**Kick-off: AC servo motor for handling and packaging axes**

We supply inverters with matched motors to builders of gantries, handling robots and packaging machines. A failed motor stops their line, so repair time matters as much as price. We need a compact AC servo motor, 12,000 a year, at a works cost of no more than 190 euros.

**Performance**
- 1.6 kW continuous at 4,050 rpm and 300 V, in air of 40 °C, bolted to a metal machine plate
- 20 N m for one second when accelerating
- Inverter output of no more than 300 Hz; it needs the shaft's position within a turn at switch-on
- No holding brake
- Shaft load of 600 N radial at the middle of the shaft end, with 300 N axial either way; bearing life of 10,000 h at rated speed
- IP54

**Fit**
- Flange FF100: spigot 80 j6, 3 mm high; four 7 mm holes on a 100 mm circle; four M4 threads on a 65 mm circle in the spigot's face
- Shaft end 14 k6 x 30 mm, plain, with an M5 centre thread; 20 mm shoulder level with the flange face
- M6 mounting screws fitted from the motor side with a bent hex key
- The machine leaves a 90 mm square for the motor. One side may rise to 100 mm from the shaft axis. Length with shaft: 280 mm at most
- Mass: 7 kg at most, because some motors travel with the gantry
- Customers' power and signal cables have M23 x 1 plugs and must be able to leave toward either end

**Service**
- The position sensor must be replaceable with the motor still bolted to its machine

**Maker**
An electric motor maker with its own machining and winding shops. Its lathes hold a band of 0.021 mm on an 80 mm diameter and nothing closer.

# The design

## What the ratings ask of the shaft and the gap

1,600 W at 424 rad/s is 3.8 N m. The 300 Hz limit allows four pole pairs at 4,050 rpm (67.5 x 4 = 270 Hz), so the rotor has eight poles.

The bearings stand at 21.5 and 185.5 mm behind the flange face. The 600 N acts 15 mm ahead of it, so the front bearing carries 600 x 200.5 / 164 = 734 N and the rear one 134 N.

A stator of 43 mm bore and 79.8 mm length needs a gap shear of 3.8 / (2π x 0.0215² x 0.0798) = 16 kPa continuously and 86 kPa at peak. That suits strong magnets and a short gap, with no fan.

## Layout inside a 90 mm square

| Choice | Taken | Rejected, and why |
|---|---|---|
| Winding | 12 teeth, one coil each | Distributed coils span a 45° pole pitch instead of 30°: half as much again in each end turn, and the phases cross |
| Stator iron | one-piece sheets, needle-wound | Separate teeth take more copper, but twelve pieces must be joined into a round bore |
| Housing | extruded | A die casting with 0.75° draft tapers by 1 mm per side over 80 mm, and its tie holes need deep drilling |
| Position sensor | resolver | An encoder puts electronics beside a housing estimated at 115 to 130 °C |
| Front bearing | 6304 | A 6204 lasts about 7,300 h |

The cost aim settles the housing: the extrusion brings tie holes, outer shape and clocking notch with it.

The body is a row of front shield, housing, intermediate ring and rear shield, held by four M5 x 160 screws. The ring's single 84 mm bore centres both neighbours. The price is one more joint: three H7/g6 joints with up to 0.069 mm of play can offset the rear bearing by 0.10 mm.

Corner reliefs leave 6.4 mm round each mounting screw's axis, enough for a 10 mm M6 head. They run clear from the flange to the ring, so a bent key fits. A straight driver does not: the rear shield comes within 2.6 mm of the screw's axis.

## Stator: grip when hot, room for the needle

The 228 sheets are 80.16 mm across in an 80 mm bore. With both tolerances the fit is 0.13 to 0.25 mm. At 200 °C the housing opens by 23e-6 x 80 x 180 = 0.33 mm and drops over the stack. With everything at 150 °C the smallest fit keeps 0.13 - 11e-6 x 80 x 130 = 0.016 mm.

Each coil has 38 turns of 0.8 mm wire and leaves a 2.6 mm lane for a 2 mm needle. At 4.3 A the wire carries 8.6 A/mm², so epoxy fills the winding and leads its heat to the housing.

The voltage sets the turns. 48 of them would give an estimated 76 V per 1,000 rpm, which is 308 V at rated speed when cold, before winding losses. 38 give 76 x 38 / 48 x 4.05 = 244 V, or 141 V a phase. The hot winding adds 4.3 x 1.5 = 6 V, and an estimated 4.4 mH a phase adds 2π x 270 x 0.0044 x 4.3 = 32 V at right angles: √(147² + 32²) = 150 V a phase, or 260 V between lines. Twice that inductance would still need only 278 V.

## Rotor: through the front, 0.45 mm from the teeth

Sixteen crowned magnets sit on an octagon 34 mm across flats, in two rows offset by 7.5° against cogging. Each 12 g magnet pulls outward with 0.012 x 0.0187 x 424² = 40 N, held by glue and a 0.3 mm glass bandage. The rotor is then 42.1 mm across in the 43 mm bore.

It enters from the front through a 45 mm opening, which also forms the shoulder for the 52 mm bearing. With a 47 mm bearing that shoulder would be only 1 mm high.

## Shaft and bearings

The weakest section is the 13.4 mm relief at the root of the shaft end. 600 N x 15 mm bends it with 38 MPa and 20 N m shears it with 42 MPa: 83 MPa combined, while C45 yields only above about 300 MPa. That leaves out notch effect and fatigue: the relief's corners are drawn sharp, so they need a radius and a fatigue sum before release. The lathe cannot hold k6 at 14 mm, a band of 0.011 mm, so the seats are ground.

The front bearing locates the shaft. The rear 6202 slides in its seat under an 80 N wave washer. Pulled outward, the front bearing sees 380 N axially: P = 0.56 x 734 + 1.79 x 380 = 1,091 N, and (15.9 / 1.091)³ million turns is 12,700 h. Pushed inward, the shaft is held only by the bearing's press fit, estimated at 1,000 N.

## Pieces and processes at 12,000 a year

| Piece | Material | Process and what it asks |
|---|---|---|
| Front and rear shields | A356, the rear one T6 | gravity die cast; corners up to 12 mm thick, too heavy for pressure casting; the rear one hardened before machining |
| Housing | 6063-T6 | extruded, turned; pilots finished after shrinking |
| Intermediate ring, rear cover | A380 | die cast; even walls, draft |
| Shaft | C45 | turned, milled, ground |
| Stator sheets | M270-35A | stamped, bonded |
| Rotor sheets | DC01 | stamped, bonded; their flux is steady |
| End insulators | PPS-GF40 | moulded |
| Slot liners, phase separators | class F laminate of PET film and aramid paper | die cut, folded hot |
| Ring board | FR4 | etched, drilled |
| End rings | brass C360 | turned; drilled for balance |
| Resolver clamp | 301 spring steel | stamped |
| Gasket; label | FKM; PET | die cut |

Bought: bearings with C3 clearance and FKM seals, resolver, magnets, wire, resin, banding tape, M23 connectors, temperature sensors, plugs, O-rings, clips and screws.

## Leads that survive a turning connector

Both M23 elbows swivel on the rear shield's pad. Three phase leads and two sensor leads latch onto the ring board through a window in the shield. Six more run to the resolver, and the earth lead ends on a bare boss. Each has a slack loop. Silicone sleeves line the holes in the pad.

## Assembly and repair

1. Bond the stack, fit liners and insulators, wind, push in the separators, solder the board.
2. Shrink on the housing, pot, then finish the pilots from the stack's bore, because the fit widens them.
3. Press the rotor together, glue the magnets, wind the bandage, balance, press on the bearings.
4. Join the body with the tie screws. Drop in the wave washer, guide in the rotor and fit the front circlip.
5. Fit resolver, connectors, plugs and earth. Set the resolver to zero and close the cover.

For a new resolver, only the cover, plug, clamp and shaft nut come off, all from the rear. Winding, board and housing are changed as one unit.

## Check against the brief

| Target | Verdict |
|---|---|
| 1.6 kW at 4,050 rpm | To be tested; estimate 3.9 N m at 4.3 A |
| 300 V | Met by calculation, about 260 V at rated load; a sample is to be run |
| Continuous in 40 °C air | To be tested: the winding is estimated at 130 to 150 °C, and plain PET film is good for about 130, so liners and separators are cut from a class F laminate. That class ends at 155 °C, so the winding's temperature must still be measured at full load |
| 20 N m for 1 s | To be tested. 27.8 A makes 3 x 27.8² x 1.0 = 2.3 kW in 0.41 kg of copper: 15 K each second when cold, about 22 K when hot. The magnets have an estimated 7 % of reserve against demagnetising at 140 °C, so the voltage they induce must be compared before and after hot peaks, and the phase plug, rated at 13 A continuous, must bear the 27.8 A for that second. With the estimated 4.4 mH, 300 V drive that current only up to about 2,300 rpm: √((80 + 42)² + 118²) = 170 V a phase, or 294 V between lines. Above that the peak torque falls short of 20 N m, so it must be measured up to 4,050 rpm. If the builders need 20 N m there, which is still to be asked, the coils need fewer turns, and inverter, plug and leads must bear more current |
| 300 Hz | Met, 270 Hz |
| Position at switch-on | Met, resolver with one pole pair |
| No brake | Met |
| Shaft loads, 10,000 h | Bearing life met by calculation, 12,700 h; inward push and hot grease to be tested, the shaft's fatigue to be worked out |
| IP54 | To be tested; O-rings, gasket and bearing seals |
| Flange and shaft end | Met: the spigot's lower limit in turning is 0.002 mm below j6, for the lathe, so every spigot is gauged and any below 79.993 mm, the limit of j6, is scrapped |
| M6 screws, bent key | Met |
| 90 mm square, 280 mm long, 100 mm high | Met: 89 mm, 253 mm, about 90 mm with the elbows toward either end |
| 7 kg | Met at the budgeted 6.1 kg; to be weighed |
| Cables toward either end | Met |
| Sensor replaced in place | Met; setting the new one to zero needs the machine's axis free to move. A hanging load, which no brake in the motor holds, must first be propped and uncoupled; the manual must put this ahead of the repair |
| 190 euros | Not costed. Extruded housing, one-piece sheets and cast shields serve it, but bought parts, material and hours must be added up before release |

Two more weak spots are the housing's heat and the tie screws' seats. The housing is too hot to touch, and the 90 mm square leaves only 0.5 mm a side, so the manual must require the machine builder to fit an airy guard outside it. Whether builders have room for one must be asked; their answer isn't in yet. The motor's label carries the hot-surface sign for repairers. The tie screws press the rear shield with 7.6 kN / 54.8 mm² = 139 MPa when hot, above the usual yield strength of as-cast A356. The shield is therefore hardened to T6, which usually yields only above 180 MPa. The screws' preload must still be checked after heat cycles.

Next:

1. Run a sample of the winding at 300 V and measure its peak torque up to 4,050 rpm.
2. Fold trial liners, wind over them and measure that winding's temperature at full load in 40 °C air.
3. Heat-cycle a treated shield with its screws.

All three hold up its release, and so do the shaft's fatigue sum, the costing and the builders' answers.

design.py (build123d, millimetres) builds the pieces and their assembly, and ends with product, the parts list, where each made piece names the folder of its shop programs. Its other words: bodies: what moves as one, the first standing still; joins: how the copies of a body hold; joints: a tree, each at 0 in the pose drawn; holds_by: the pair that keeps a setting, or hand, or load; flexible: thin and springy; stops: copies that meet at the end of a range; cables: drawn only; order: each copy with the way it comes from, and how far; show: about six seconds of the product at work; stands: false if it is held, hung or bolted down; mounted: what a wall, door or bench holds; in_place: wound, tied or threaded where it sits; yearly: how many are made in a year; spec: the ratings, loads, sizes and flows of such a product; drives: what moves each axis; tolerances: datums, sizes and fits that matter, by piece. Part 1 of 2:

FILE: design.py
"""AC servo motor: 89 mm flange, 8 poles, 1.6 kW at 4,050 rpm, with resolver, without brake.

Pieces on the motor axis are drawn with z running back from the flange, y up and x toward the signal connector.
Connector pieces are drawn standing on the pad, z up, mouth toward -y.
"""
from functools import cache
from math import cos, radians, sin, tan

from build123d import *


# Stations behind the flange face
HOUSING_AT, RING_AT, REAR_AT, REAR_END = 50, 130, 149, 199
MOTOR_END = 223
HOUSING_L, RING_L, REAR_L = RING_AT - HOUSING_AT, REAR_AT - RING_AT, REAR_END - REAR_AT

# Die casting: ring and cover under pressure; the shields, whose corners are 12 thick, by gravity
STOCK, SHIELD_STOCK, LONG_DRAFT, DRAFT, CORE_DRAFT = 0.5, 1, 0.75, 1.5, 1.7
LEAD = 0.4  # lead-in chamfers
PITCH = {3: 0.5, 4: 0.7, 5: 0.8}
TAP_DRILL = {3: 2.5, 4: 3.3, 5: 4.2}
MOUTH = 0.6  # a hole's countersink is so much wider than the hole

# Flange FF100 (IEC 60072), spigot 80 j6
FLANGE, FLANGE_T, FLANGE_CORNER_D, CORNER_EDGE = 89, 7, 120, 1
AXIS_H = FLANGE / 2
BOLT_CIRCLE, BOLT_HOLE = 100, 7
SPIGOT_D, SPIGOT_H, SPIGOT_EDGE, SPIGOT_ROOT_R = 80, 3, 0.6, 0.4
SPIGOT_BAND = [-0.009, 0.012]  # j6, opened by 0.002 on the small side for the lathe; each is gauged, and scrapped below -0.007
FACE_CIRCLE, FACE_THREAD = 65, 4
FACE_DEPTH = 8

# Body section: a cross with rounded shoulders, relieved behind the mounting bolts
BODY_W, BODY_H, BAR_W = 87, 88, 57
TOP_R, RELIEF_R, SIDE_R = 4.5, 7, 7.5
FLUTE_R, FLUTE_DEPTH, TOP_FLUTES = 1.5, 0.5, (19.7, 22.7)
SIDE_FLUTES = (16.5, 19.5)
FRONT_SWELL = 0.35  # the front shield's draft starts so much outside the housing's section

# Registers H7/g6: the housing's pilots enter the front shield and the ring, the rear shield's enters the ring
FRONT_REGISTER_D, REGISTER_D, REGISTER_DEPTH, REGISTER_PLAY, PILOT_L = 82, 84, 6, 0.04, 5.5
# Each pilot carries an O-ring in a closed groove, squeezed by a quarter; the register's mouth leads it in at 20 degrees
BODY_CORD, GLAND_AT, GLAND_W, GLAND_DEPTH, RAMP_L, RAMP_H = 1, 2.4, 1.4, 0.75, 1, 0.35
# Tie screws take 4 N m: 4.2 kN cold and 7.6 kN hot, which is 140 MPa under the washer
TIE_X, TIE_Y, TIE_THREAD, TIE_HOLE, TIE_L, TIE_THREAD_L, TIE_DEPTH = 24, 38.8, 5, 5.5, 160, 22, 13
TIE_WASHER_D, TIE_WASHER_BORE, TIE_WASHER_T = 10, 5.3, 1  # ISO 7089

# Front bearing 6304 (20 x 52 x 15) behind a circlip DIN 472
FRONT_BEARING_AT, FRONT_BORE, FRONT_OD, FRONT_W = 14, 20, 52, 15
INNER_RING_D, SEAL_D, SEAL_T, SEAL_SUNK = 28.2, 42.4, 1.2, 0.3
CLIP_T, CLIP_GROOVE_D, CLIP_GROOVE_W, CLIP_GAP_AT = 2, 55, 2.15, 218
FRONT_SHOULDER_D, FRONT_HUB_D, FRONT_HUB_END = 45, 64, 37
FRONT_FLOOR, FRONT_ROOM_D, FRONT_RIB_W, RIB_R = 12, 78.4, 11, 1.5

# Intermediate ring and rear shield: the same cross, fuller, with a straight relief
FULL_W, FULL_SIDE_R, FULL_RELIEF, FULL_RELIEF_R, EDGE_R = 89, 8, 5.5, 3, 1.5
RING_BAR_W, RING_SIDE_H, RING_TOP = 59.6, 61.6, 45.3
CORED_X, CORED_Y, CORED_D = 39.3, 24.3, 5  # the ring's heavy corners are cored out
REAR_BAR_W, REAR_SIDE_H = 60, 63
PAD_W, PAD_TOP, EAR_ROOT, EAR_TIP = 73.6, 49.5, 40.8, 42.6
EAR_HOLE_X, EAR_HOLES_AT, EAR_THREAD, EAR_DEPTH = 33, (3.8, 33.5, 46.2), 4, 9.5

# Inside the rear shield
WEB_T, ROOM_D, TIE_BOSS_R, PILOT_BORE = 8.5, 76, 8.5, 79
HUB_D, HUB_RELIEF_D, RIB_T, RIB_END, RIBS_AT = 47, 38.4, 6, 40, (30, 150, 270)
WINDOW_R, WINDOW_W, WINDOW_FROM, WINDOW_ARC = 30.5, 11, 56, 42
REAR_BEARING_AT, REAR_BORE, REAR_OD, REAR_W, REAR_SLIDE = 180, 15, 35, 11, 0.02  # bearing 6202
WAVE_ROOM, WAVE_OD, WAVE_ID, WAVE_T, WAVES, WAVE_PRELOAD = 2, 34.5, 28, 0.4, 3, 0.2
REAR_SHOULDER_D, REAR_LAND_D = 29, 21.4
EARTH_AT, EARTH_R, EARTH_TOP, EARTH_BOSS_D, EARTH_THREAD, EARTH_DEPTH, LUG_T = 150, 32.5, 42, 10, 4, 8.5, 0.8
EARTH_WASHER_D, EARTH_WASHER_BORE, EARTH_WASHER_T = 9, 4.3, 0.5  # DIN 137

# Resolver, size 15, and its clamp
RESOLVER_D, RESOLVER_BODY_D, RESOLVER_L, RESOLVER_RIM, RESOLVER_SEAT, RESOLVER_PLAY = 36.8, 34.5, 16, 3.4, 3, 0.04
RESOLVER_BORE, RESOLVER_ROTOR_D, RESOLVER_GAP, RESOLVER_CORE_L = 12, 20, 0.3, 9
RESOLVER_AT = REAR_END - RESOLVER_SEAT
RESOLVER_PLUG_AT, RESOLVER_PLUG_R, RESOLVER_PLUG, RESOLVER_PITCH = 330, 12.5, (7, 9.6, 3.4), 1.5
# The clamp is screwed down solid; the rim stands 0.4 above the face and lifts its three tongues, which press with 150 N in all
CLAMP_T, CLAMP_ID, CLAMP_R, CLAMP_HOLE, CLAMP_EAR_R, CLAMP_BLEND = 0.8, 38, 23, 3.4, 3.8, 0.6
CLAMP_TONGUE_W, CLAMP_TONGUE_AT = 5, 17.4
CLAMP_THREAD, CLAMP_DEPTH, CLAMP_BOSS_D = 3, 7, 7

# Rear cover and its gasket
GASKET_T, GASKET_SQUEEZED = 0.5, 0.4
COVER_AT = REAR_END + GASKET_SQUEEZED
COVER_L, COVER_T, COVER_WALL = MOTOR_END - COVER_AT, 4.5, 3.5
COVER_D, COVER_CUP_D, COVER_EDGE_R = 86, 74, 5
COVER_TAB_W, COVER_TAB_TOP = 26, 44.5  # a flat for the gate
COVER_PILOT_D, COVER_PILOT_L, COVER_PLAY, COVER_SEAT = 75, 2.5, 0.1, 3
COVER_CIRCLE, COVER_SCREWS_AT, COVER_LUG_R, COVER_THREAD, COVER_HOLE, COVER_DEPTH = 87, (30, 150, 210, 330), 5.5, 4, 4.5, 9.5
TIE_NOTCH_R = 5.3

# Shaft: end 14 k6 x 30 with centre hole DIN 332 DS M5
END_D, END_L, END_EDGE, SHOULDER_EDGE = 14, 30, 0.8, 1.3
END_FIT, END_BAND = 0.006, [-0.005, 0.006]  # k6
CENTRE_THREAD, CENTRE_DEPTH, CENTRE_CONE_D, CENTRE_BORE_D, CENTRE_BORE_L = 5, 14, 9.5, 5.3, 5
COLLAR_D, SEAT_D, SEAT_OVER, SEAT_LEAD, WAIST_D, JOURNAL_FIT, SEAT_FIT = 27, 22, 4, 2, 19.5, 0.01, 0.06
PACK_BORE_BAND = [-0.03, 0.03]  # of the rotor sheet's punched bore; packs and brass end rings stay tight on their seat when hot
KEYWAY_W, KEYWAY_FLOOR, KEYWAYS_AT = 4, 9.8, (90, 270)
RELIEF_W, RELIEF_DEPTH = 2, 0.3
SHAFT_CLIP_T, SHAFT_GROOVE_D, SHAFT_GROOVE_W = 1, 14.3, 1.1  # DIN 471
NUT_THREAD, NUT_PITCH, NUT_RELIEF_D, NUT_EDGE, SHAFT_END, TAIL_CENTRE_D = 10, 0.75, 8.8, 0.6, 218, 4

# Stator: 12 teeth, each with 38 turns of 0.8; 60 V per 1,000 rpm and 2.0 ohms between lines
# The housing is shrunk on at 200 C, as far as its shoulder; the smallest fit, 0.13, still grips when the housing has 150 C
STATOR_D, STATOR_BORE, SHRINK_FIT, TEETH = 80, 43, 0.16, 12
BORE_BAND, SHEET_BAND = [-0.005, 0.02], [-0.01, 0.085]  # of the housing and of the sheet, whose die wears larger
SHOULDER_D, SHOULDER_AT, NOTCH_W, NOTCH_TO, NOTCH_PLAY, NOTCH_ANGLE = 77, 1.5, 4, 39.4, 0.2, 270
SHEET_T, SHEETS = 0.35, 228
STACK_L, STACK_AT = SHEET_T * SHEETS, HOUSING_AT + SHOULDER_AT
STACK_END = STACK_AT + STACK_L
TOOTH_W, TIP_AT, YOKE_AT, SLOT_OPENING, SLOT_R = 6.4, 22.6, 35.6, 3.2, 0.5
# Each insulator has three pegs in radial slots of the stack: their flanks centre and clock it, and their length takes up its shrinkage
PEG_AT, PEG_SLOT_W, PEG_SLOT_L, PEG_FIT, PEG_L, PEG_ANGLES = 36.8, 2, 2.6, 0.02, 2.5, (45, 135, 255)
LINER_T, LINER_R, LINER_OVER = 0.25, 0.25, 1.4
SEPARATOR_AT, SEPARATOR_TO, SEPARATOR_OVER = 23, 36, 5

# End insulators, winding and ring board
INSULATOR_D, FRONT_WALL_H, REAR_WALL_H, INSULATOR_DRAFT, LUG_H = 76, 8, 10, 0.75, 6
# The front insulator's gate is sunk on a flat behind a tooth, so that its vestige stays clear of the housing's shoulder
GATE_TOOTH, GATE_SUNK = 15, 0.6
SADDLE_H, SADDLE_R, SADDLE_WALL, CHEEK_AT, CHEEK_W, CHEEK_H, CHEEK_DRAFT = 3, 1.5, 1.5, 21.6, 8.6, 5.5, 0.5
# The wire, 0.88 over its enamel, fills 63 % of the coil's section and leaves a lane of 2.6 for a needle of 2
COIL_IN, COIL_OUT, NEEDLE_GAP, WIRE_D = 23, 35.2, 2.6, 0.8
TAIL_AT, TAIL_APART, TAIL_FROM, TAIL_OVER, TAIL_GROOVE_W, TAIL_GROOVE_FLOOR = 36.2, 6.4, 6.8, 1, 0.9, 6.3
BOARD_OD, BOARD_ID, BOARD_T, TAIL_HOLE, HEADER_HOLE, FINE_HOLE = 77, 44, 1.6, 1.1, 1.1, 0.7
BOARD_PEG_D, BOARD_PEG_PLAY, BOARD_PEG_L, BOARD_PEG_ANGLES = 1.5, 0.1, 3, (45, 165, 255)
BOARD_AT = STACK_END + REAR_WALL_H
# Each sensor lies in a double sleeve, 0.8 thick, over the head of one phase
SENSORS_AT, SENSOR_R, SENSOR_DROP, SENSOR_D, SENSOR_L, SENSOR_LEGS, SENSOR_LEG_D = (15, 345, 315), 24, 3.3, 3.2, 8, 5, 0.5
POT_OD, POT_ID, POT_FRONT, POT_REAR, POT_PLAY = 78, 43.2, 9.5, 13.5, 0.04

# Latching headers on the board and their plugs, 3 mm pitch
HEADER_R, PHASE_HEADER_AT, THERMAL_HEADER_AT, HEADER_PITCH, HEADER_T, HEADER_H, HEADER_WALL, HEADER_PIN_D = 29, 90, 60, 3, 4.4, 10, 0.4, 0.9
SILO_W, SILO_L, SILO_PLAY, PLUG_H = 2.4, 6.3, 0.1, 7.7
LATCH_W, LATCH_T, LATCH_GAP, CATCH_H, CATCH_L, CATCH_AT = 3, 0.8, 0.9, 0.8, 2, 7

# Rotor: 8 poles, two rows of crowned magnets on an octagon
# Each pack is stacked to 40 +-0.5, with a sheet more or less as the strip runs, so that a magnet always finds room
POLES, ROWS, ROW_SKEW = 8, 2, 7.5
ROTOR_SHEET_T, ROTOR_SHEETS, ROTOR_FLATS, NOSE_H, TAB_PLAY, TAB_AT = 1, 80, 34, 0.6, 0.1, 10
ROTOR_AT, ROTOR_L = STACK_AT, ROTOR_SHEET_T * ROTOR_SHEETS
POLE_WINDOW_IN, POLE_WINDOW_OUT, POLE_WINDOW_W, POLE_WINDOW_R = 12.6, 16, 6.5, 0.7
# At 28 A the magnets, 2 thick at their edges, meet 650 kA/m; grade UH bears 700 at 140 C
MAGNET_W, MAGNET_T, MAGNET_L, CROWN_R, MAGNET_PLAY = 12.6, 3.75, 39.3, 12, 0.2
ROTOR_D, BANDAGE_T = ROTOR_FLATS + 2 * MAGNET_T, 0.3
END_RING_T, END_RING_LIP = 5, 1.5

# M23 x 1 angled receptacles that swivel on square bases
SOCKET_X, POWER_AT, SIGNAL_AT, POWER_SWIVEL = 17, 163, 183, 8
POWER_RANGE, SIGNAL_RANGE = [-38.5, 193.5], [-262.5, 20.5]  # each turns until it meets the other
BASE_W, BASE_T, BASE_SCREWS, BASE_THREAD, BASE_DEPTH = 28, 5, 22.6, 3, 5.8  # the M23 flange 28 x 28, holes on a 32 circle
BASE_CONE_D, BASE_CONE_H, NECK_D, NECK_H, BASE_BORE, SWIVEL_D, SWIVEL_L = 33, 10.5, 24, 11.5, 18, 20.5, 5
BASE_RING, BASE_CORD, BASE_GROOVE_W, BASE_GROOVE_H = 20, 1.5, 2, 1.15
BARREL_H, BARREL_D, BARREL_L, LEG_D, ROOF_W, ROOF_H, ELBOW_BORE = 26, 25, 14.5, 24.6, 10, 14.2, 19.6
DENT_AT, DENT_W, DENT_L, DENT_DEPTH = 2.5, 2.4, 1.4, 0.6
SOCKET_REACH, SOCKET_THREAD, NOSE_D, NOSE_L, THREAD_L = 37, 23, 21, 8, 10
WIRE_HOLE_X, WIRE_HOLE_D, WIRE_HOLE_TO = 14, 12, 29.5  # the leads' plugs pass through
LEAD_SLEEVE_D, LEAD_SLEEVE_BORE, LEAD_SLEEVE_L = 12.4, 11, 10
POWER_PIN_D, POWER_PIN_R, SIGNAL_PIN_D, SIGNAL_PIN_R, SIGNAL_INNER_R, CRIMP_AT = 2, 5.9, 1, 5.6, 2.1, 12
POWER_FLOOR, SIGNAL_FACE, SIGNAL_FLOOR = 15, 8, 16  # depths behind the mouth
PHASE_D, SIGNAL_D = 2, 1  # leads of 1 and 0.14 mm2

LABEL_W, LABEL_L, LABEL_T, LABEL_R, LABEL_AT = 32, 71, 0.1, 1.5, 51


def polar(r, angle):
    return r * cos(radians(angle)), r * sin(radians(angle))


def drop(length, angle):
    return length * tan(radians(angle))


TIES = [(i * TIE_X, j * TIE_Y) for i in (1, -1) for j in (1, -1)]
CORED = [(i * CORED_X, j * CORED_Y) for i in (1, -1) for j in (1, -1)]
BOLTS = [polar(BOLT_CIRCLE / 2, a) for a in range(45, 360, 90)]
FACE_HOLES = [polar(FACE_CIRCLE / 2, a) for a in range(45, 360, 90)]
COVER_SCREWS = [polar(COVER_CIRCLE / 2, a) for a in COVER_SCREWS_AT]
CLAMP_SCREWS = [polar(CLAMP_R, a) for a in RIBS_AT]
EARTH = polar(EARTH_R, EARTH_AT)
BASE_HOLES = [(i * BASE_SCREWS / 2, j * BASE_SCREWS / 2) for i in (1, -1) for j in (1, -1)]
# On the pad, as x and z of the rear shield
SOCKETS = [(-SOCKET_X, POWER_AT - REAR_AT), (SOCKET_X, SIGNAL_AT - REAR_AT)]
PAD_SCREWS = [(x + u, z + v) for x, z in SOCKETS for u, v in BASE_HOLES]
WIRE_HOLES = [(x * WIRE_HOLE_X / SOCKET_X, z) for x, z in SOCKETS]
EAR_HOLES = [(i * EAR_HOLE_X, z) for i in (1, -1) for z in EAR_HOLES_AT]
HALF_SLOT = 180 / TEETH
SLOT_ANGLES = [k * 360 / TEETH for k in range(TEETH)]
TOOTH_ANGLES = [a + HALF_SLOT for a in SLOT_ANGLES]
# Contacts as seen from the mouth. Power: earth, U, V, W, then the two empty brake cavities
POWER_CAVITIES = [(0, 0), *[polar(POWER_PIN_R, 72 * k) for k in range(-2, 3)]]
POWER_PINS = POWER_CAVITIES[:4]
# Signal: contacts 1 to 9 run anticlockwise from the upper left, 10 to 12 lie inside
SIGNAL_RING = [polar(SIGNAL_PIN_R, 130 + 40 * k) for k in range(9)]
SIGNAL_CAVITIES = SIGNAL_RING + [polar(SIGNAL_INNER_R, a) for a in (150, 270, 30)]
SIGNAL_CONTACTS = (11, 12, 1, 2, 4, 5, 6, 7)  # in pairs: temperature, excitation, cosine, sine
SIGNAL_PINS = [SIGNAL_CAVITIES[number - 1] for number in SIGNAL_CONTACTS]


# ---------------------------------------------------------------- sketches and standard features

def corner_arcs(points):
    """For each corner (u, v) or (u, v, radius): its point, or the start, middle and end of its rounding."""
    arcs = []
    for before, corner, after in zip(points[-1:] + points[:-1], points, points[1:] + points[:1]):
        tip = Vector(corner[:2])
        back, ahead = (Vector(before[:2]) - tip).normalized(), (Vector(after[:2]) - tip).normalized()
        half = radians(back.get_angle(ahead) / 2)
        arcs.append([tip + back * corner[2] / tan(half), tip + (back + ahead).normalized() * corner[2] * (1 / sin(half) - 1),
                     tip + ahead * corner[2] / tan(half)] if corner[2:] else [tip])
    return arcs


def outline(points, plane=Plane.XY):
    """A closed sketch through corners (u, v) or (u, v, radius)."""
    arcs = corner_arcs(points)
    with BuildSketch() as sketch:
        with BuildLine():
            for arc, following in zip(arcs, arcs[1:] + arcs[:1]):
                if len(arc) == 3:
                    ThreePointArc(*arc)
                Line(arc[-1], following[0])
        make_face()
    face = sketch.sketch.face()
    return plane * (face if face.normal_at().Z > 0 else -face)


def half_section(points):
    """The sketch of a round piece, from corners (r, z)."""
    return outline(points, Plane.XZ)


def inset(points, by):
    """The corners of an anticlockwise outline, moved inward."""
    moved = []
    for before, corner, after in zip(points[-1:] + points[:-1], points, points[1:] + points[:1]):
        tip = Vector(corner[:2])
        a, b = (way.normalized().rotate(Axis.Z, 90) for way in (tip - Vector(before[:2]), Vector(after[:2]) - tip))
        tip += (a + b) * by / (1 + a.dot(b))
        moved.append((tip.X, tip.Y, *corner[2:]))
    return moved


def drafted(points, start, end, angle):
    """The two sections of an outline that narrows by its draft from z = start to z = end."""
    return [outline(inset(points, drop(abs(z - start), angle)), Plane.XY.offset(z)) for z in (start, end)]


def both_sides(right):
    return right + [(-p[0], *p[1:]) for p in reversed(right)]


def drill_depth(thread, depth):
    return depth + 3 * PITCH[thread]


def tapped_hole(thread, depth):
    """A countersunk, tapped hole that runs down from z = 0."""
    r, core, bottom = thread / 2, TAP_DRILL[thread] / 2, drill_depth(thread, depth)
    with BuildPart() as hole:
        revolve(half_section([(0, 0), (r + MOUTH / 2, 0), (r, -MOUTH / 2), (r, -depth), (core, -depth), (core, -bottom), (0, -bottom - drop(core, 20))]), Axis.Z)
    return hole.part


def pilot_cut(register, face, way):
    """What is turned away to leave a pilot with its O-ring groove on the joint face at z = face; way is 1 if it points back."""
    r, floor, far = (register - REGISTER_PLAY) / 2, register / 2 - GLAND_DEPTH, FLANGE
    corners = [(far, 0), (r, 0), (r, GLAND_AT), (floor, GLAND_AT), (floor, GLAND_AT + GLAND_W), (r, GLAND_AT + GLAND_W),
               (r, PILOT_L - LEAD), (r - LEAD, PILOT_L), (0, PILOT_L), (0, 2 * PILOT_L), (far, 2 * PILOT_L)]
    return half_section([(u, face + way * v) for u, v in corners])


def register_cut(register, face, way, depth):
    """The joint face at z = face and the bore that takes a pilot; way is 1 if it opens to the back."""
    r = register / 2
    return half_section([(u, face + way * v) for u, v in [(0, -depth), (r, -depth), (r, -RAMP_L), (r + RAMP_H, 0), (FLANGE, 0), (FLANGE, 2), (0, 2)]])


def cylinder_cut(d, z0, z1):
    return half_section([(0, z0), (d / 2, z0), (d / 2, z1), (0, z1)])


def body_section(grow=0):
    x, y, bar = BODY_W / 2 + grow, BODY_H / 2 + grow, BAR_W / 2 + grow
    upper = [(x, bar, SIDE_R + grow), (bar, bar, RELIEF_R - grow), (bar, y, TOP_R + grow)]
    sunk = FLUTE_R - FLUTE_DEPTH
    with BuildSketch() as sketch:
        add(outline(both_sides([(u, -v, r) for u, v, r in reversed(upper)] + upper)))
        with Locations([(i * u, j * (y + sunk)) for u in TOP_FLUTES for i in (1, -1) for j in (1, -1)],
                       [(i * (x + sunk), j * v) for v in SIDE_FLUTES for i in (1, -1) for j in (1, -1)]):
            Circle(FLUTE_R, mode=Mode.SUBTRACT)
    return sketch.sketch


def full_corners(bar_w, side_h, top):
    """The fuller cross of the ring and the rear shield; top gives the corners above the upper relief."""
    bar, side = bar_w / 2, side_h / 2
    relief = [(FULL_W / 2, side, FULL_SIDE_R), (bar + FULL_RELIEF, side, FULL_RELIEF_R), (bar, side + FULL_RELIEF, FULL_RELIEF_R)]
    return both_sides([(bar, -AXIS_H, EDGE_R)] + [(u, -v, r) for u, v, r in reversed(relief)] + relief + top)


# ---------------------------------------------------------------- body

@cache
def front_shield_casting():
    stock = SHIELD_STOCK
    seat_end, front, back = FRONT_BEARING_AT + FRONT_W, -SPIGOT_H - stock, HOUSING_AT + stock
    room, hub, bore, neck = FRONT_ROOM_D / 2, FRONT_HUB_D / 2, FRONT_OD / 2 - stock, FRONT_SHOULDER_D / 2 - stock
    with BuildPart() as pocket:
        # the hub is cast as far as the joint face, where its riser stands
        revolve(half_section([(hub - drop(back - FRONT_HUB_END, CORE_DRAFT), back), (room, back), (room - drop(back - FRONT_FLOOR, DRAFT), FRONT_FLOOR, 2),
                              (hub + drop(FRONT_HUB_END - FRONT_FLOOR, CORE_DRAFT), FRONT_FLOOR, 2)]), Axis.Z)
        with BuildSketch():  # ribs from the hub to the wall, which take the small threads
            with PolarLocations(FACE_CIRCLE / 2, 4, 45):
                Rectangle(2 * FRONT_RIB_W, FRONT_RIB_W)
        extrude(amount=seat_end, taper=2 * DRAFT, mode=Mode.SUBTRACT)
        fillet(pocket.edges(Select.LAST), RIB_R)
    with BuildPart() as casting:
        with BuildSketch(Plane.XY.offset(FLANGE_T)):
            Rectangle(FLANGE, FLANGE)
            Circle(FLANGE_CORNER_D / 2 + stock, mode=Mode.INTERSECT)
        extrude(amount=-FLANGE_T - stock, taper=DRAFT + 0.5)
        loft([Plane.XY.offset(z) * body_section(FRONT_SWELL - drop(z - FLANGE_T, LONG_DRAFT)) for z in (FLANGE_T, back)], ruled=True)
        revolve(half_section([(0, front), (SPIGOT_D / 2 + stock, front), (SPIGOT_D / 2 + stock + 0.2, -stock), (0, -stock)]), Axis.Z)
        add(pocket.part, mode=Mode.SUBTRACT)
        revolve(half_section([(0, front), (bore, front), (bore - drop(seat_end - front, CORE_DRAFT), seat_end - stock, 1.5),
                              (neck, seat_end - stock), (neck - drop(back - seat_end, 2 * DRAFT), back), (0, back)]), Axis.Z, mode=Mode.SUBTRACT)
    return casting.part


def make_front_shield():
    r, bore, seat_end, corner = SPIGOT_D / 2, FRONT_OD / 2, FRONT_BEARING_AT + FRONT_W, FLANGE_CORNER_D / 2
    with BuildPart() as shield:
        add(front_shield_casting())
        # flange corners and face, spigot and bearing seat
        revolve(half_section([(FLANGE, 2 * FLANGE_T), (corner, 2 * FLANGE_T), (corner, CORNER_EDGE), (corner - CORNER_EDGE, 0),
                              (r, 0, SPIGOT_ROOT_R), (r, SPIGOT_EDGE - SPIGOT_H), (r - SPIGOT_EDGE, -SPIGOT_H), (bore + SPIGOT_EDGE, -SPIGOT_H),
                              (bore, SPIGOT_EDGE - SPIGOT_H), (bore, seat_end), (FRONT_SHOULDER_D / 2, seat_end), (FRONT_SHOULDER_D / 2, FRONT_HUB_END + 1),
                              (0, FRONT_HUB_END + 1), (0, -2 * SPIGOT_H), (FLANGE, -2 * SPIGOT_H)]), Axis.Z, mode=Mode.SUBTRACT)
        revolve(cylinder_cut(CLIP_GROOVE_D, FRONT_BEARING_AT - CLIP_GROOVE_W, FRONT_BEARING_AT), Axis.Z, mode=Mode.SUBTRACT)
        revolve(cylinder_cut(FRONT_HUB_D + 2, FRONT_HUB_END, HOUSING_AT), Axis.Z, mode=Mode.SUBTRACT)
        revolve(register_cut(FRONT_REGISTER_D, HOUSING_AT, 1, REGISTER_DEPTH), Axis.Z, mode=Mode.SUBTRACT)
        with Locations(Plane.YX):
            with Locations(BOLTS):
                CounterSinkHole(BOLT_HOLE / 2, BOLT_HOLE / 2 + MOUTH, FLANGE_T, 90)
        with Locations(Plane.YX.offset(SPIGOT_H)):
            with Locations(FACE_HOLES):
                add(tapped_hole(FACE_THREAD, FACE_DEPTH), mode=Mode.SUBTRACT)
        with Locations([(x, y, HOUSING_AT) for x, y in TIES]):
            add(tapped_hole(TIE_THREAD, TIE_DEPTH), mode=Mode.SUBTRACT)
    return shield.part


def housing_section(bore):
    """The extrusion; the notch in its bore remains in the shoulder, where it clocks the stator."""
    with BuildSketch() as sketch:
        add(body_section())
        Circle(bore / 2, mode=Mode.SUBTRACT)
        with Locations(Rot(Z=NOTCH_ANGLE)):
            RectangleRounded(NOTCH_TO, NOTCH_W, LEAD, align=(Align.MIN, Align.CENTER), mode=Mode.SUBTRACT)
        with Locations(TIES):
            Circle(TIE_HOLE / 2, mode=Mode.SUBTRACT)
    return sketch.sketch


def make_housing():
    bore, shoulder, end = STATOR_D / 2, SHOULDER_D / 2, HOUSING_L + PILOT_L
    with BuildPart() as housing:
        extrude(Plane.XY.offset(-PILOT_L) * housing_section(SHOULDER_D), HOUSING_L + 2 * PILOT_L)
        revolve(pilot_cut(FRONT_REGISTER_D, 0, -1), Axis.Z, mode=Mode.SUBTRACT)
        revolve(pilot_cut(REGISTER_D, HOUSING_L, 1), Axis.Z, mode=Mode.SUBTRACT)
        # the stator's bore, from its lead-in to its shoulder
        revolve(half_section([(0, SHOULDER_AT - LEAD), (shoulder, SHOULDER_AT - LEAD), (shoulder + LEAD, SHOULDER_AT), (bore, SHOULDER_AT),
                              (bore, end - RAMP_L), (bore + RAMP_H, end), (0, end)]), Axis.Z, mode=Mode.SUBTRACT)
    return housing.part


@cache
def ring_casting():
    front, back, bore = -STOCK, RING_L + STOCK, REGISTER_D / 2 - STOCK
    corners = full_corners(RING_BAR_W, RING_SIDE_H, [(RING_BAR_W / 2, RING_TOP, EDGE_R)])
    with BuildPart() as casting:
        loft(drafted(corners, back, front, DRAFT), ruled=True)
        revolve(half_section([(0, front), (bore - drop(back - front, CORE_DRAFT), front), (bore, back), (0, back)]), Axis.Z, mode=Mode.SUBTRACT)
        with Locations([(x, y, RING_L / 2) for x, y in TIES + CORED]):
            Cone(CORED_D / 2 - drop(RING_L + 2 * STOCK, CORE_DRAFT), CORED_D / 2, RING_L + 2 * STOCK, mode=Mode.SUBTRACT)
    return casting.part


def make_intermediate_ring():
    with BuildPart() as ring:
        add(ring_casting())
        for face, way in ((0, -1), (RING_L, 1)):  # one bore centres both neighbours
            revolve(register_cut(REGISTER_D, face, way, RING_L / 2), Axis.Z, mode=Mode.SUBTRACT)
        with Locations(TIES):
            Hole(TIE_HOLE / 2)
    return ring.part


SEAT_FROM = REAR_BEARING_AT - REAR_AT - 2  # the rear bearing's seat, in the rear shield
SEAT_TO = REAR_BEARING_AT - REAR_AT + REAR_W + WAVE_ROOM
SEAT_MOUTH_D = HUB_RELIEF_D - 2 * drop(SEAT_FROM, CORE_DRAFT)


def room_section(z, shrink):
    """The room round the hub: round, with a boss at each tie screw. No screw hole opens into it from outside."""
    with BuildSketch() as room:
        Circle(ROOM_D / 2 - shrink)
        with Locations(TIES):
            Circle(TIE_BOSS_R + shrink, mode=Mode.SUBTRACT)
    return Plane.XY.offset(z) * room.sketch


@cache
def rear_shield_casting():
    stock = SHIELD_STOCK
    front, back, pilot = -PILOT_L - stock, REAR_L + stock, REGISTER_D / 2 + stock
    pad_top, depth = PAD_TOP + drop(REAR_L, LONG_DRAFT) + stock, REAR_L + stock - WEB_T
    corners = full_corners(REAR_BAR_W, REAR_SIDE_H, [(REAR_BAR_W / 2, EAR_ROOT, 1), (PAD_W / 2, EAR_TIP, EDGE_R), (PAD_W / 2, pad_top, EDGE_R)])
    spread, standing = drop(depth, DRAFT), (Align.CENTER, Align.CENTER, Align.MIN)
    with BuildPart() as core:
        loft([room_section(back, 0), room_section(WEB_T, spread)], ruled=True)
        with Locations((0, 0, WEB_T)):  # hub, with bosses for the resolver clamp
            Cone(HUB_D / 2 + spread, HUB_D / 2, depth, align=standing, mode=Mode.SUBTRACT)
            with PolarLocations(CLAMP_R, len(RIBS_AT), RIBS_AT[0]):
                Cone(CLAMP_BOSS_D / 2 + spread, CLAMP_BOSS_D / 2, depth, rotation=(0, 0, 180), align=standing, mode=Mode.SUBTRACT)
        with BuildSketch(Plane.XY.offset(WEB_T)):  # ribs from the hub to the wall
            with Locations([Rot(Z=a) * Pos(WINDOW_R + 2) for a in RIBS_AT]):
                Rectangle(ROOM_D / 4, RIB_T + 2 * drop(RIB_END, CORE_DRAFT))
        extrude(amount=RIB_END - WEB_T, taper=CORE_DRAFT, mode=Mode.SUBTRACT)
        with BuildSketch(Plane.XY.offset(WEB_T)):  # boss for the earth screw
            with Locations(Rot(Z=EARTH_AT) * Pos(EARTH_R)):
                SlotOverall(2.2 * EARTH_BOSS_D, EARTH_BOSS_D - 2 + 2 * drop(EARTH_TOP, DRAFT))
        extrude(amount=EARTH_TOP + stock - WEB_T, taper=DRAFT, mode=Mode.SUBTRACT)
    with BuildPart() as casting:
        loft(drafted(corners, -stock, back, LONG_DRAFT), ruled=True)
        revolve(half_section([(PILOT_BORE / 2, front), (pilot, front), (pilot + 0.3, 0), (PILOT_BORE / 2 - 0.3, 0)]), Axis.Z)
        add(core.part, mode=Mode.SUBTRACT)
        seat = REAR_OD / 2 - stock  # the hub is cast shut at its end, where the riser stands
        revolve(half_section([(0, -stock), (HUB_RELIEF_D / 2, -stock), (SEAT_MOUTH_D / 2, SEAT_FROM - 2.5), (seat, SEAT_FROM - 1),
                              (seat - 0.7, SEAT_TO - stock, 1.5), (0, SEAT_TO - stock)]), Axis.Z, mode=Mode.SUBTRACT)
        with BuildSketch(Plane.XY.offset(WEB_T)):  # window for the winding's two plugs
            SlotArc(CenterArc((0, 0), WINDOW_R, WINDOW_FROM, WINDOW_ARC, mode=Mode.PRIVATE), WINDOW_W)
        extrude(amount=-WEB_T - stock, taper=3 * DRAFT, mode=Mode.SUBTRACT)
    return casting.part


def make_rear_shield():
    seat, nest, mouth = (REAR_OD + REAR_SLIDE) / 2, (RESOLVER_D + RESOLVER_PLAY) / 2, SEAT_MOUTH_D / 2
    pad = Plane(origin=(0, PAD_TOP, 0), x_dir=(1, 0, 0), z_dir=(0, 1, 0))
    with BuildPart() as shield:
        add(rear_shield_casting())
        revolve(pilot_cut(REGISTER_D, 0, -1), Axis.Z, mode=Mode.SUBTRACT)
        # bearing seat, shoulder, resolver seat and rear face
        revolve(half_section([(0, SEAT_FROM - 3), (mouth, SEAT_FROM - 3), (mouth, SEAT_FROM - 2), (seat, SEAT_FROM), (seat, SEAT_TO), (REAR_SHOULDER_D / 2, SEAT_TO),
                              (REAR_SHOULDER_D / 2, REAR_L - RESOLVER_SEAT), (nest, REAR_L - RESOLVER_SEAT), (nest, REAR_L - LEAD), (nest + LEAD, REAR_L),
                              (FLANGE, REAR_L), (FLANGE, REAR_L + 2), (0, REAR_L + 2)]), Axis.Z, mode=Mode.SUBTRACT)
        # lands on the four bosses centre the cover
        with BuildSketch(Plane.XY.offset(REAR_L)):
            Circle(COVER_PILOT_D / 2)
            Circle(WINDOW_R, mode=Mode.SUBTRACT)
        extrude(amount=-COVER_SEAT, mode=Mode.SUBTRACT)
        with Locations((*EARTH, EARTH_TOP)):
            Cylinder(EARTH_BOSS_D / 2, 2 * SHIELD_STOCK, align=(Align.CENTER, Align.CENTER, Align.MIN), mode=Mode.SUBTRACT)
            add(tapped_hole(EARTH_THREAD, EARTH_DEPTH), mode=Mode.SUBTRACT)
        with Locations(TIES):
            Hole(TIE_HOLE / 2)
        with Locations([(x, y, REAR_L) for x, y in COVER_SCREWS]):
            add(tapped_hole(COVER_THREAD, COVER_DEPTH), mode=Mode.SUBTRACT)
        with Locations([(x, y, REAR_L) for x, y in CLAMP_SCREWS]):
            add(tapped_hole(CLAMP_THREAD, CLAMP_DEPTH), mode=Mode.SUBTRACT)
        # connector pad
        split(bisect_by=pad, keep=Keep.BOTTOM)
        with Locations(pad):
            with Locations([(x, -z) for x, z in WIRE_HOLES]):
                CounterSinkHole(WIRE_HOLE_D / 2, (WIRE_HOLE_D + MOUTH) / 2, PAD_TOP - WIRE_HOLE_TO, 90)
            with Locations([(x, -z) for x, z in PAD_SCREWS]):
                add(tapped_hole(BASE_THREAD, BASE_DEPTH), mode=Mode.SUBTRACT)
            with Locations([(x, -z) for x, z in EAR_HOLES]):
                add(tapped_hole(EAR_THREAD, EAR_DEPTH), mode=Mode.SUBTRACT)
    return shield.part


def cover_outline(shrink=0):
    with BuildSketch() as sketch:
        Circle(COVER_D / 2 - shrink)
        add(outline(inset(both_sides([(COVER_TAB_W / 2, 0), (COVER_TAB_W / 2, COVER_TAB_TOP, 2)]), shrink)))
        with Locations(COVER_SCREWS):
            Circle(COVER_LUG_R - shrink)
        with Locations(TIES):  # the tie screws' heads stay free
            Circle(TIE_NOTCH_R + shrink, mode=Mode.SUBTRACT)
    return sketch.sketch


@cache
def cover_casting():
    cup, pilot, tip = COVER_CUP_D / 2, COVER_PILOT_D / 2 + STOCK, -COVER_PILOT_L - STOCK
    inside = cup - COVER_WALL
    with BuildPart() as casting:
        loft([Plane.XY.offset(z) * cover_outline(drop(z + STOCK, 2 * DRAFT)) for z in (-STOCK, COVER_T)], ruled=True)
        revolve(half_section([(0, tip), (pilot, tip), (pilot + 0.2, 0), (cup + 1, 0), (cup + 1, COVER_T), (cup, COVER_T, 0.8),
                              (cup - drop(COVER_L, DRAFT), COVER_L, COVER_EDGE_R), (0, COVER_L)]), Axis.Z)
        revolve(half_section([(0, tip), (inside + 0.4, tip), (inside + 0.4 - drop(COVER_L, 2 * CORE_DRAFT), COVER_L - COVER_WALL, COVER_EDGE_R - COVER_WALL),
                              (0, COVER_L - COVER_WALL)]), Axis.Z, mode=Mode.SUBTRACT)
    return casting.part


def make_rear_cover():
    r = (COVER_PILOT_D - COVER_PLAY) / 2
    with BuildPart() as cover:
        add(cover_casting())
        revolve(half_section([(FLANGE, 0), (r, 0), (r, LEAD - COVER_PILOT_L), (r - LEAD, -COVER_PILOT_L), (0, -COVER_PILOT_L), (0, -COVER_T), (FLANGE, -COVER_T)]), Axis.Z, mode=Mode.SUBTRACT)
        with Locations(COVER_SCREWS):
            Hole(COVER_HOLE / 2)
    return cover.part


def make_cover_gasket():
    with BuildPart() as gasket:
        with BuildSketch():
            add(cover_outline())
            Circle(COVER_PILOT_D / 2, mode=Mode.SUBTRACT)
            with Locations(COVER_SCREWS):
                Circle(COVER_HOLE / 2, mode=Mode.SUBTRACT)
        extrude(amount=GASKET_T)
    return gasket.part


def make_label():
    with BuildPart() as label:
        with BuildSketch():
            RectangleRounded(LABEL_W, LABEL_L, LABEL_R)
        extrude(amount=LABEL_T)
    return label.part


# ---------------------------------------------------------------- stator

def turned_by(corner, angle):
    c, s = cos(radians(angle)), sin(radians(angle))
    return (corner[0] * c - corner[1] * s, corner[0] * s + corner[1] * c, *corner[2:])


def beside_slot(u, gap):
    """How far from a tooth's middle line lies a point that is gap from the slot's middle line."""
    return drop(u, HALF_SLOT) - gap / cos(radians(HALF_SLOT))


def slot_wall():
    """The wall of the slot about +x, from one tooth's tip round to the other's."""
    flank = [(TIP_AT, beside_slot(TIP_AT, SLOT_OPENING / 2)), (TIP_AT, TOOTH_W / 2, SLOT_R), (YOKE_AT, TOOTH_W / 2, SLOT_R)]
    lower = [turned_by(p, -HALF_SLOT) for p in flank]
    return lower + [(YOKE_AT / cos(radians(HALF_SLOT)), 0, SLOT_R)] + [(p[0], -p[1], *p[2:]) for p in reversed(lower)]


def slot_corners():
    return [(STATOR_BORE / 2 - 2, -SLOT_OPENING / 2), *slot_wall(), (STATOR_BORE / 2 - 2, SLOT_OPENING / 2)]


PEGS = [polar(PEG_AT, a) for a in PEG_ANGLES]
PEG_SLOT_ANGLES = sorted({*PEG_ANGLES, *[(180 - a) % 360 for a in PEG_ANGLES]})  # the front insulator faces the other way


def make_stator_sheet():
    with BuildPart() as sheet:
        with BuildSketch():
            Circle((STATOR_D + SHRINK_FIT) / 2)
            Circle(STATOR_BORE / 2, mode=Mode.SUBTRACT)
            with PolarLocations(0, TEETH):
                add(outline(slot_corners()), mode=Mode.SUBTRACT)
            with Locations([Rot(Z=a) * Pos(PEG_AT) for a in PEG_SLOT_ANGLES]):
                SlotOverall(PEG_SLOT_L, PEG_SLOT_W, mode=Mode.SUBTRACT)
        extrude(amount=SHEET_T)
    return sheet.part


LINER_L, SEPARATOR_L, SLOT_H = STACK_L + 2 * LINER_OVER, STACK_L + 2 * SEPARATOR_OVER, YOKE_AT - TIP_AT


def film_section(wall):
    """Folded film that lies inside an open, anticlockwise run of corners."""
    first, last = ([(2 * end[0] - near[0], 2 * end[1] - near[1])] for end, near in (wall[:2], wall[:-3:-1]))
    inside = [(*p[:2], *[LINER_R for _ in p[2:]]) for p in inset(first + wall + last, LINER_T)[1:-1]]
    return outline(wall + inside[::-1])


def separator_wall(grow=0):
    half = NEEDLE_GAP / 2 + grow
    return [(SEPARATOR_TO, half), (SEPARATOR_AT - grow, half, SLOT_R), (SEPARATOR_AT - grow, -half, SLOT_R), (SEPARATOR_TO, -half)]


def make_slot_liner():
    """One film lines the whole slot, from tip to tip."""
    with BuildPart() as liner:
        extrude(film_section(slot_wall()), LINER_L / 2, both=True)
    return liner.part


def make_phase_separator():
    """Pushed into the needle's lane after winding: a leg lies on each coil, and its back shuts the lane toward the bore."""
    with BuildPart() as separator:
        extrude(film_section(separator_wall()), SEPARATOR_L / 2, both=True)
    return separator.part


def wall_section(lean=0):
    """The insulators' outer wall, which stands on the yoke."""
    with BuildSketch() as sketch:
        Circle(INSULATOR_D / 2 - lean)
        RegularPolygon(YOKE_AT + lean, TEETH, major_radius=False, mode=Mode.SUBTRACT)
    return sketch.sketch


def insulator(high):
    """Stands on the stack's end with three pegs in it: a wall, and for each tooth a saddle and a cheek."""
    half, lean = TOOTH_W / 2, drop(high, INSULATOR_DRAFT)
    with BuildPart() as saddle:
        extrude(outline(both_sides([(half, 0), (half - 0.05, SADDLE_H, SADDLE_R)]), Plane.YZ.offset(TIP_AT - 0.5)), SLOT_H + 1)
        with BuildSketch():
            with Locations(((CHEEK_AT + TIP_AT) / 2, 0)):
                Rectangle(TIP_AT - CHEEK_AT, CHEEK_W)
        extrude(amount=CHEEK_H, taper=CHEEK_DRAFT)
        with BuildSketch():  # cored from below
            with Locations((TIP_AT + SLOT_H / 2, 0)):
                RectangleRounded(SLOT_H - 1, TOOTH_W - 2 * SADDLE_WALL, 0.8)
        extrude(amount=SADDLE_H - SADDLE_WALL, taper=2, mode=Mode.SUBTRACT)
    with BuildPart() as ring:
        Cone(INSULATOR_D / 2, INSULATOR_D / 2 - lean, high, align=(Align.CENTER, Align.CENTER, Align.MIN))
        loft([outline([polar((YOKE_AT + out) / cos(radians(HALF_SLOT)), a) for a in SLOT_ANGLES], Plane.XY.offset(z))
              for z, out in ((0, 0), (high, lean))], ruled=True, mode=Mode.SUBTRACT)
        with PolarLocations(0, TEETH, HALF_SLOT):
            add(saddle.part)
        with Locations(PEGS):
            Cylinder((PEG_SLOT_W + PEG_FIT) / 2, PEG_L, align=(Align.CENTER, Align.CENTER, Align.MAX))
        chamfer(ring.edges().group_by(Axis.Z)[0], 0.3)
    return ring.part


def make_front_insulator():
    """Drawn with the gate's flat toward +x."""
    with BuildPart() as ring:
        add(insulator(FRONT_WALL_H), rotation=(0, 0, -GATE_TOOTH))
        split(bisect_by=Plane(Pos(INSULATOR_D / 2 - GATE_SUNK) * Rot(Y=90 - INSULATOR_DRAFT)), keep=Keep.BOTTOM)
        with BuildSketch():  # a tapered lug finds the notch in the housing's shoulder
            with Locations(Rot(Z=NOTCH_ANGLE - GATE_TOOTH) * Pos(NOTCH_TO - NOTCH_PLAY)):
                Rectangle(NOTCH_TO - NOTCH_PLAY - INSULATOR_D / 2 + 1, NOTCH_W - NOTCH_PLAY, align=(Align.MAX, Align.CENTER))
        extrude(amount=LUG_H, taper=2 * DRAFT)
    return ring.part


COIL_TAILS = [[turned_by((TAIL_AT, side * TAIL_APART / 2), a) for side in (-1, 1)] for a in TOOTH_ANGLES]
BOARD_PEGS = [polar(PEG_AT, a) for a in BOARD_PEG_ANGLES]


def make_rear_insulator():
    with BuildPart() as ring:
        add(insulator(REAR_WALL_H))
        with BuildSketch(Plane.XY.offset(TAIL_GROOVE_FLOOR)):  # grooves hold each coil's start and finish upright under the board's holes
            with PolarLocations(TAIL_AT + TAIL_GROOVE_W / 2, TEETH, HALF_SLOT):
                with GridLocations(0, TAIL_APART, 1, 2):
                    Rectangle(2 * TAIL_GROOVE_W, TAIL_GROOVE_W, align=(Align.MAX, Align.CENTER))
        extrude(amount=REAR_WALL_H, taper=-DRAFT, mode=Mode.SUBTRACT)
        with Locations([(x, y, REAR_WALL_H) for x, y in BOARD_PEGS]):
            Cone(BOARD_PEG_D / 2, BOARD_PEG_D / 2 - drop(BOARD_PEG_L, INSULATOR_DRAFT), BOARD_PEG_L, align=(Align.CENTER, Align.CENTER, Align.MIN))
        chamfer(ring.edges().group_by(Axis.Z)[-1], 0.3)
    return ring.part


COIL_WINDOW = TOOTH_W / 2 + LINER_T
BOARD_TOP = STACK_L / 2 + REAR_WALL_H + BOARD_T  # from the middle of the stack


def coil_section(u, build=None):
    """The outside of the turns at u along the tooth; with build 0, their inside."""
    build = beside_slot(u, NEEDLE_GAP / 2) - COIL_WINDOW if build is None else build
    with BuildSketch(Plane.YZ.offset(u)) as sketch:
        RectangleRounded(2 * (COIL_WINDOW + build), STACK_L + 2 * (SADDLE_H + build), SADDLE_R + build)
    return sketch.sketch


def make_coil():  # the turns as one body, with start and finish
    leaves = STACK_L / 2 + TAIL_FROM
    with BuildPart() as coil:
        loft([coil_section(COIL_IN), coil_section(COIL_OUT)], ruled=True)
        extrude(coil_section(COIL_IN, 0), COIL_OUT - COIL_IN, mode=Mode.SUBTRACT)
        for v in (TAIL_APART / 2, -TAIL_APART / 2):
            with BuildLine() as tail:
                FilletPolyline((TAIL_AT, v, BOARD_TOP + TAIL_OVER), (TAIL_AT, v, leaves), (COIL_OUT - 0.5, v, leaves), radius=WIRE_D)
            with BuildSketch(Plane.XY.offset(BOARD_TOP + TAIL_OVER)):
                with Locations((TAIL_AT, v)):
                    Circle(WIRE_D / 2)
            sweep(path=tail.line)
    return coil.part


def poles(count, pitch):
    return [(k - (count - 1) / 2) * pitch for k in range(count)]


SENSOR_PADS = [[turned_by((SENSOR_R, v), a) for v in reversed(poles(2, SENSOR_LEGS))] for a in SENSORS_AT]
PHASE_PADS = [turned_by((HEADER_R, v), PHASE_HEADER_AT) for v in poles(3, HEADER_PITCH)]

THERMAL_PADS = [turned_by((HEADER_R, v), THERMAL_HEADER_AT) for v in poles(2, HEADER_PITCH)]


def make_ring_board():
    with BuildPart() as board:
        with BuildSketch():
            Circle(BOARD_OD / 2)
            Circle(BOARD_ID / 2, mode=Mode.SUBTRACT)
            for spots, d in ((sum(COIL_TAILS, []), TAIL_HOLE), (PHASE_PADS + THERMAL_PADS, HEADER_HOLE), (sum(SENSOR_PADS, []), FINE_HOLE),
                             (BOARD_PEGS, BOARD_PEG_D + BOARD_PEG_PLAY)):
                with Locations(spots):
                    Circle(d / 2, mode=Mode.SUBTRACT)
        extrude(amount=BOARD_T)
    return board.part


def make_sensor():
    """A sleeved bead that hangs by its legs from the board, whose underside is z = 0."""
    with BuildPart() as sensor:
        with Locations((0, 0, -SENSOR_DROP)):
            Cylinder(SENSOR_D / 2, SENSOR_L, rotation=(90, 0, 0))
        with BuildSketch(Plane.XY.offset(-SENSOR_DROP)):
            with GridLocations(0, SENSOR_LEGS, 1, 2):
                Circle(SENSOR_LEG_D / 2)
        extrude(amount=SENSOR_DROP + BOARD_T + TAIL_OVER)
    return sensor.part


def header_width(count):
    return count * HEADER_PITCH + 2 * HEADER_WALL


def silos(count, width):
    """The square shrouds of the contacts; the first has two cut corners, so that the plug fits one way only."""
    with BuildSketch() as sketch:
        with GridLocations(0, HEADER_PITCH, 1, count):
            Rectangle(width, width)
        chamfer(sketch.faces().sort_by(Axis.Y)[0].vertices().group_by(Axis.X)[0], width / 4)
    return sketch.sketch


def make_header(count):
    """Stands on the board with its catch toward +x."""
    side = HEADER_T / 2
    with BuildPart() as header:
        Box(HEADER_T, header_width(count), HEADER_H, align=(Align.CENTER, Align.CENTER, Align.MIN))
        extrude(Plane.XY.offset(HEADER_H - SILO_L) * silos(count, SILO_W + SILO_PLAY), SILO_L, mode=Mode.SUBTRACT)
        extrude(outline([(side, CATCH_AT), (side + CATCH_H, CATCH_AT), (side, CATCH_AT + CATCH_L)], Plane.XZ), LATCH_W / 2, both=True)
        with GridLocations(0, HEADER_PITCH, 1, count):
            Cylinder(HEADER_PIN_D / 2, BOARD_T + TAIL_OVER, align=(Align.CENTER, Align.CENTER, Align.MAX))
    return header.part


def make_plug(count):
    """Drawn as it sits on its header."""
    side, top, hook = HEADER_T / 2, HEADER_H + PLUG_H, CATCH_AT - SILO_PLAY
    arm = side + LATCH_GAP
    with BuildPart() as plug:
        with Locations((0, 0, HEADER_H)):
            Box(HEADER_T, header_width(count), PLUG_H, align=(Align.CENTER, Align.CENTER, Align.MIN))
        extrude(Plane.XY.offset(HEADER_H) * silos(count, SILO_W), SILO_PLAY - SILO_L)
        extrude(outline([(side, top), (side, top - CATCH_L), (arm, top - CATCH_L), (arm, hook), (arm - 0.6, hook), (arm, hook - CATCH_L),
                         (arm + LATCH_T, hook - CATCH_L), (arm + LATCH_T, top)], Plane.XZ), LATCH_W / 2, both=True)
    return plug.part


def make_potting():
    """Resin, cast in the housing round both coil heads and the board and down the slots; z = 0 is the middle of the stack."""
    end, low, pilot_end = STACK_L / 2, (Align.MIN, Align.CENTER, Align.CENTER), RING_AT + PILOT_L - RAMP_L - STACK_AT - STACK_L / 2
    inner, front, rear = POT_ID / 2, (SHOULDER_D - POT_PLAY) / 2, (STATOR_D - POT_PLAY) / 2
    with BuildPart() as wound_tooth:
        loft([coil_section(TIP_AT - 0.1), coil_section(YOKE_AT + 0.1)], ruled=True)
        with Locations((CHEEK_AT - 1, 0)):
            Box(TIP_AT - CHEEK_AT + 1, CHEEK_W, STACK_L + 2 * CHEEK_H, align=low)
    with BuildPart() as potting:
        revolve(half_section([(inner, -end - POT_FRONT), (front, -end - POT_FRONT), (front, -end), (inner, -end)]), Axis.Z)
        revolve(half_section([(inner, end), (rear, end), (rear, pilot_end), (POT_OD / 2, pilot_end), (POT_OD / 2, end + POT_REAR), (inner, end + POT_REAR)]), Axis.Z)
        with PolarLocations(CHEEK_AT + 0.1, TEETH):
            Box(SEPARATOR_TO - CHEEK_AT, NEEDLE_GAP - 2 * LINER_T - 0.2, STACK_L + 2, align=low)
        with PolarLocations(0, TEETH, HALF_SLOT):
            add(wound_tooth.part, mode=Mode.SUBTRACT)
        with BuildSketch():
            with PolarLocations(0, TEETH):
                add(film_section(separator_wall()))
                add(film_section(separator_wall(0.1)))
        extrude(amount=SEPARATOR_L / 2, both=True, mode=Mode.SUBTRACT)
        extrude(Plane.XY.offset(-end - FRONT_WALL_H) * wall_section(), STACK_L + FRONT_WALL_H + REAR_WALL_H, mode=Mode.SUBTRACT)
        with PolarLocations(SEPARATOR_TO + 0.15, TEETH):  # the liners' ends
            Box(1, 2 * NEEDLE_GAP, LINER_L, align=low, mode=Mode.SUBTRACT)
        with Locations(Rot(Z=NOTCH_ANGLE) * Pos(INSULATOR_D / 2 - 0.5, 0, -end)):
            Box(2, NOTCH_W, 2 * LUG_H, align=low, mode=Mode.SUBTRACT)
        with Locations((0, 0, BOARD_TOP - BOARD_T)):
            add(make_sleeve(BOARD_OD, BOARD_ID, BOARD_T), mode=Mode.SUBTRACT)
            with PolarLocations(SENSOR_R, len(SENSORS_AT), SENSORS_AT[0], -2 * HALF_SLOT * len(SENSORS_AT)):
                add(make_sensor(), mode=Mode.SUBTRACT)
        with Locations((0, 0, BOARD_TOP)):
            for spots, d, high in ((sum(COIL_TAILS, []), WIRE_D, TAIL_OVER), (BOARD_PEGS, BOARD_PEG_D, BOARD_PEG_L - BOARD_T)):
                with Locations(spots):
                    Cylinder(d / 2, 2 * high, mode=Mode.SUBTRACT)
            for count, a in ((3, PHASE_HEADER_AT), (2, THERMAL_HEADER_AT)):
                with Locations(Rot(Z=a) * Pos(HEADER_R)):
                    add(make_header(count), mode=Mode.SUBTRACT)
    return potting.part


# ---------------------------------------------------------------- rotor

COLLAR_AT, SEAT_AT = FRONT_BEARING_AT + FRONT_W, ROTOR_AT - END_RING_T
SEAT_END, GROOVE_AT, NUT_AT = ROTOR_AT + ROTOR_L + END_RING_T + SEAT_OVER, REAR_BEARING_AT + REAR_W, RESOLVER_AT + RESOLVER_L
THREAD_AT = NUT_AT - RELIEF_W
END_JOURNAL = END_D + END_FIT
FRONT_JOURNAL, REAR_JOURNAL, PACK_JOURNAL, RESOLVER_JOURNAL = FRONT_BORE + JOURNAL_FIT, REAR_BORE + JOURNAL_FIT, SEAT_D + SEAT_FIT, RESOLVER_BORE - JOURNAL_FIT
# Grooves as diameter at the bottom, start and width
FRONT_GROOVES = [(END_D - 2 * RELIEF_DEPTH, -RELIEF_W, RELIEF_W), (FRONT_BORE - 2 * RELIEF_DEPTH, COLLAR_AT - RELIEF_W, RELIEF_W)]
REAR_GROOVES = [(SEAT_D - 2 * RELIEF_DEPTH, SEAT_AT, RELIEF_W), (REAR_BORE - 2 * RELIEF_DEPTH, REAR_BEARING_AT, RELIEF_W), (SHAFT_GROOVE_D, GROOVE_AT, SHAFT_GROOVE_W),
                (RESOLVER_BORE - 2 * RELIEF_DEPTH, RESOLVER_AT, RELIEF_W), (NUT_RELIEF_D, THREAD_AT, RELIEF_W)]


def make_shaft():
    def step(d, z, edge):
        """The two corners of a chamfered edge that faces forward (edge > 0) or back."""
        corners = [(d / 2 - abs(edge), z), (d / 2, z + edge)]
        return corners if edge > 0 else corners[::-1]

    with BuildPart() as shaft:
        revolve(half_section([(0, -END_L), *step(END_JOURNAL, -END_L, END_EDGE), (END_JOURNAL / 2, 0), *step(FRONT_JOURNAL, 0, SHOULDER_EDGE), (FRONT_JOURNAL / 2, COLLAR_AT),
                              *step(COLLAR_D, COLLAR_AT, LEAD), *step(COLLAR_D, SEAT_AT, -LEAD), (PACK_JOURNAL / 2, SEAT_AT), (PACK_JOURNAL / 2, SEAT_END - SEAT_LEAD), (WAIST_D / 2, SEAT_END),
                              *step(WAIST_D, REAR_BEARING_AT, -LEAD), (REAR_JOURNAL / 2, REAR_BEARING_AT), *step(REAR_JOURNAL, RESOLVER_AT, -LEAD), (RESOLVER_JOURNAL / 2, RESOLVER_AT),
                              *step(RESOLVER_JOURNAL, THREAD_AT, -LEAD), (NUT_THREAD / 2, THREAD_AT), *step(NUT_THREAD, SHAFT_END, -NUT_EDGE), (0, SHAFT_END)]), Axis.Z)
        for d, z, width in FRONT_GROOVES + REAR_GROOVES:
            revolve(half_section([(d / 2, z), (COLLAR_D, z), (COLLAR_D, z + width), (d / 2, z + width)]), Axis.Z, mode=Mode.SUBTRACT)
        with BuildSketch(*[Plane(origin=(*polar(KEYWAY_FLOOR, a), 0), x_dir=(0, 0, 1), z_dir=(*polar(1, a), 0)) for a in KEYWAYS_AT]):  # open to the rear
            with Locations(((ROTOR_AT + SEAT_END) / 2, 0)):
                SlotCenterToCenter(SEAT_END - ROTOR_AT, KEYWAY_W)
        extrude(amount=KEYWAY_W, mode=Mode.SUBTRACT)
        with Locations(Plane.YX.offset(END_L)):
            add(tapped_hole(CENTRE_THREAD, CENTRE_DEPTH), mode=Mode.SUBTRACT)
            CounterSinkHole(CENTRE_BORE_D / 2, CENTRE_CONE_D / 2, CENTRE_BORE_L, 60)
        with Locations((0, 0, SHAFT_END)):
            Cone(0, TAIL_CENTRE_D / 2, drop(TAIL_CENTRE_D / 2, 60), align=(Align.CENTER, Align.CENTER, Align.MAX), mode=Mode.SUBTRACT)
    return shaft.part


POLE_ANGLES = [k * 360 / POLES for k in range(POLES)]
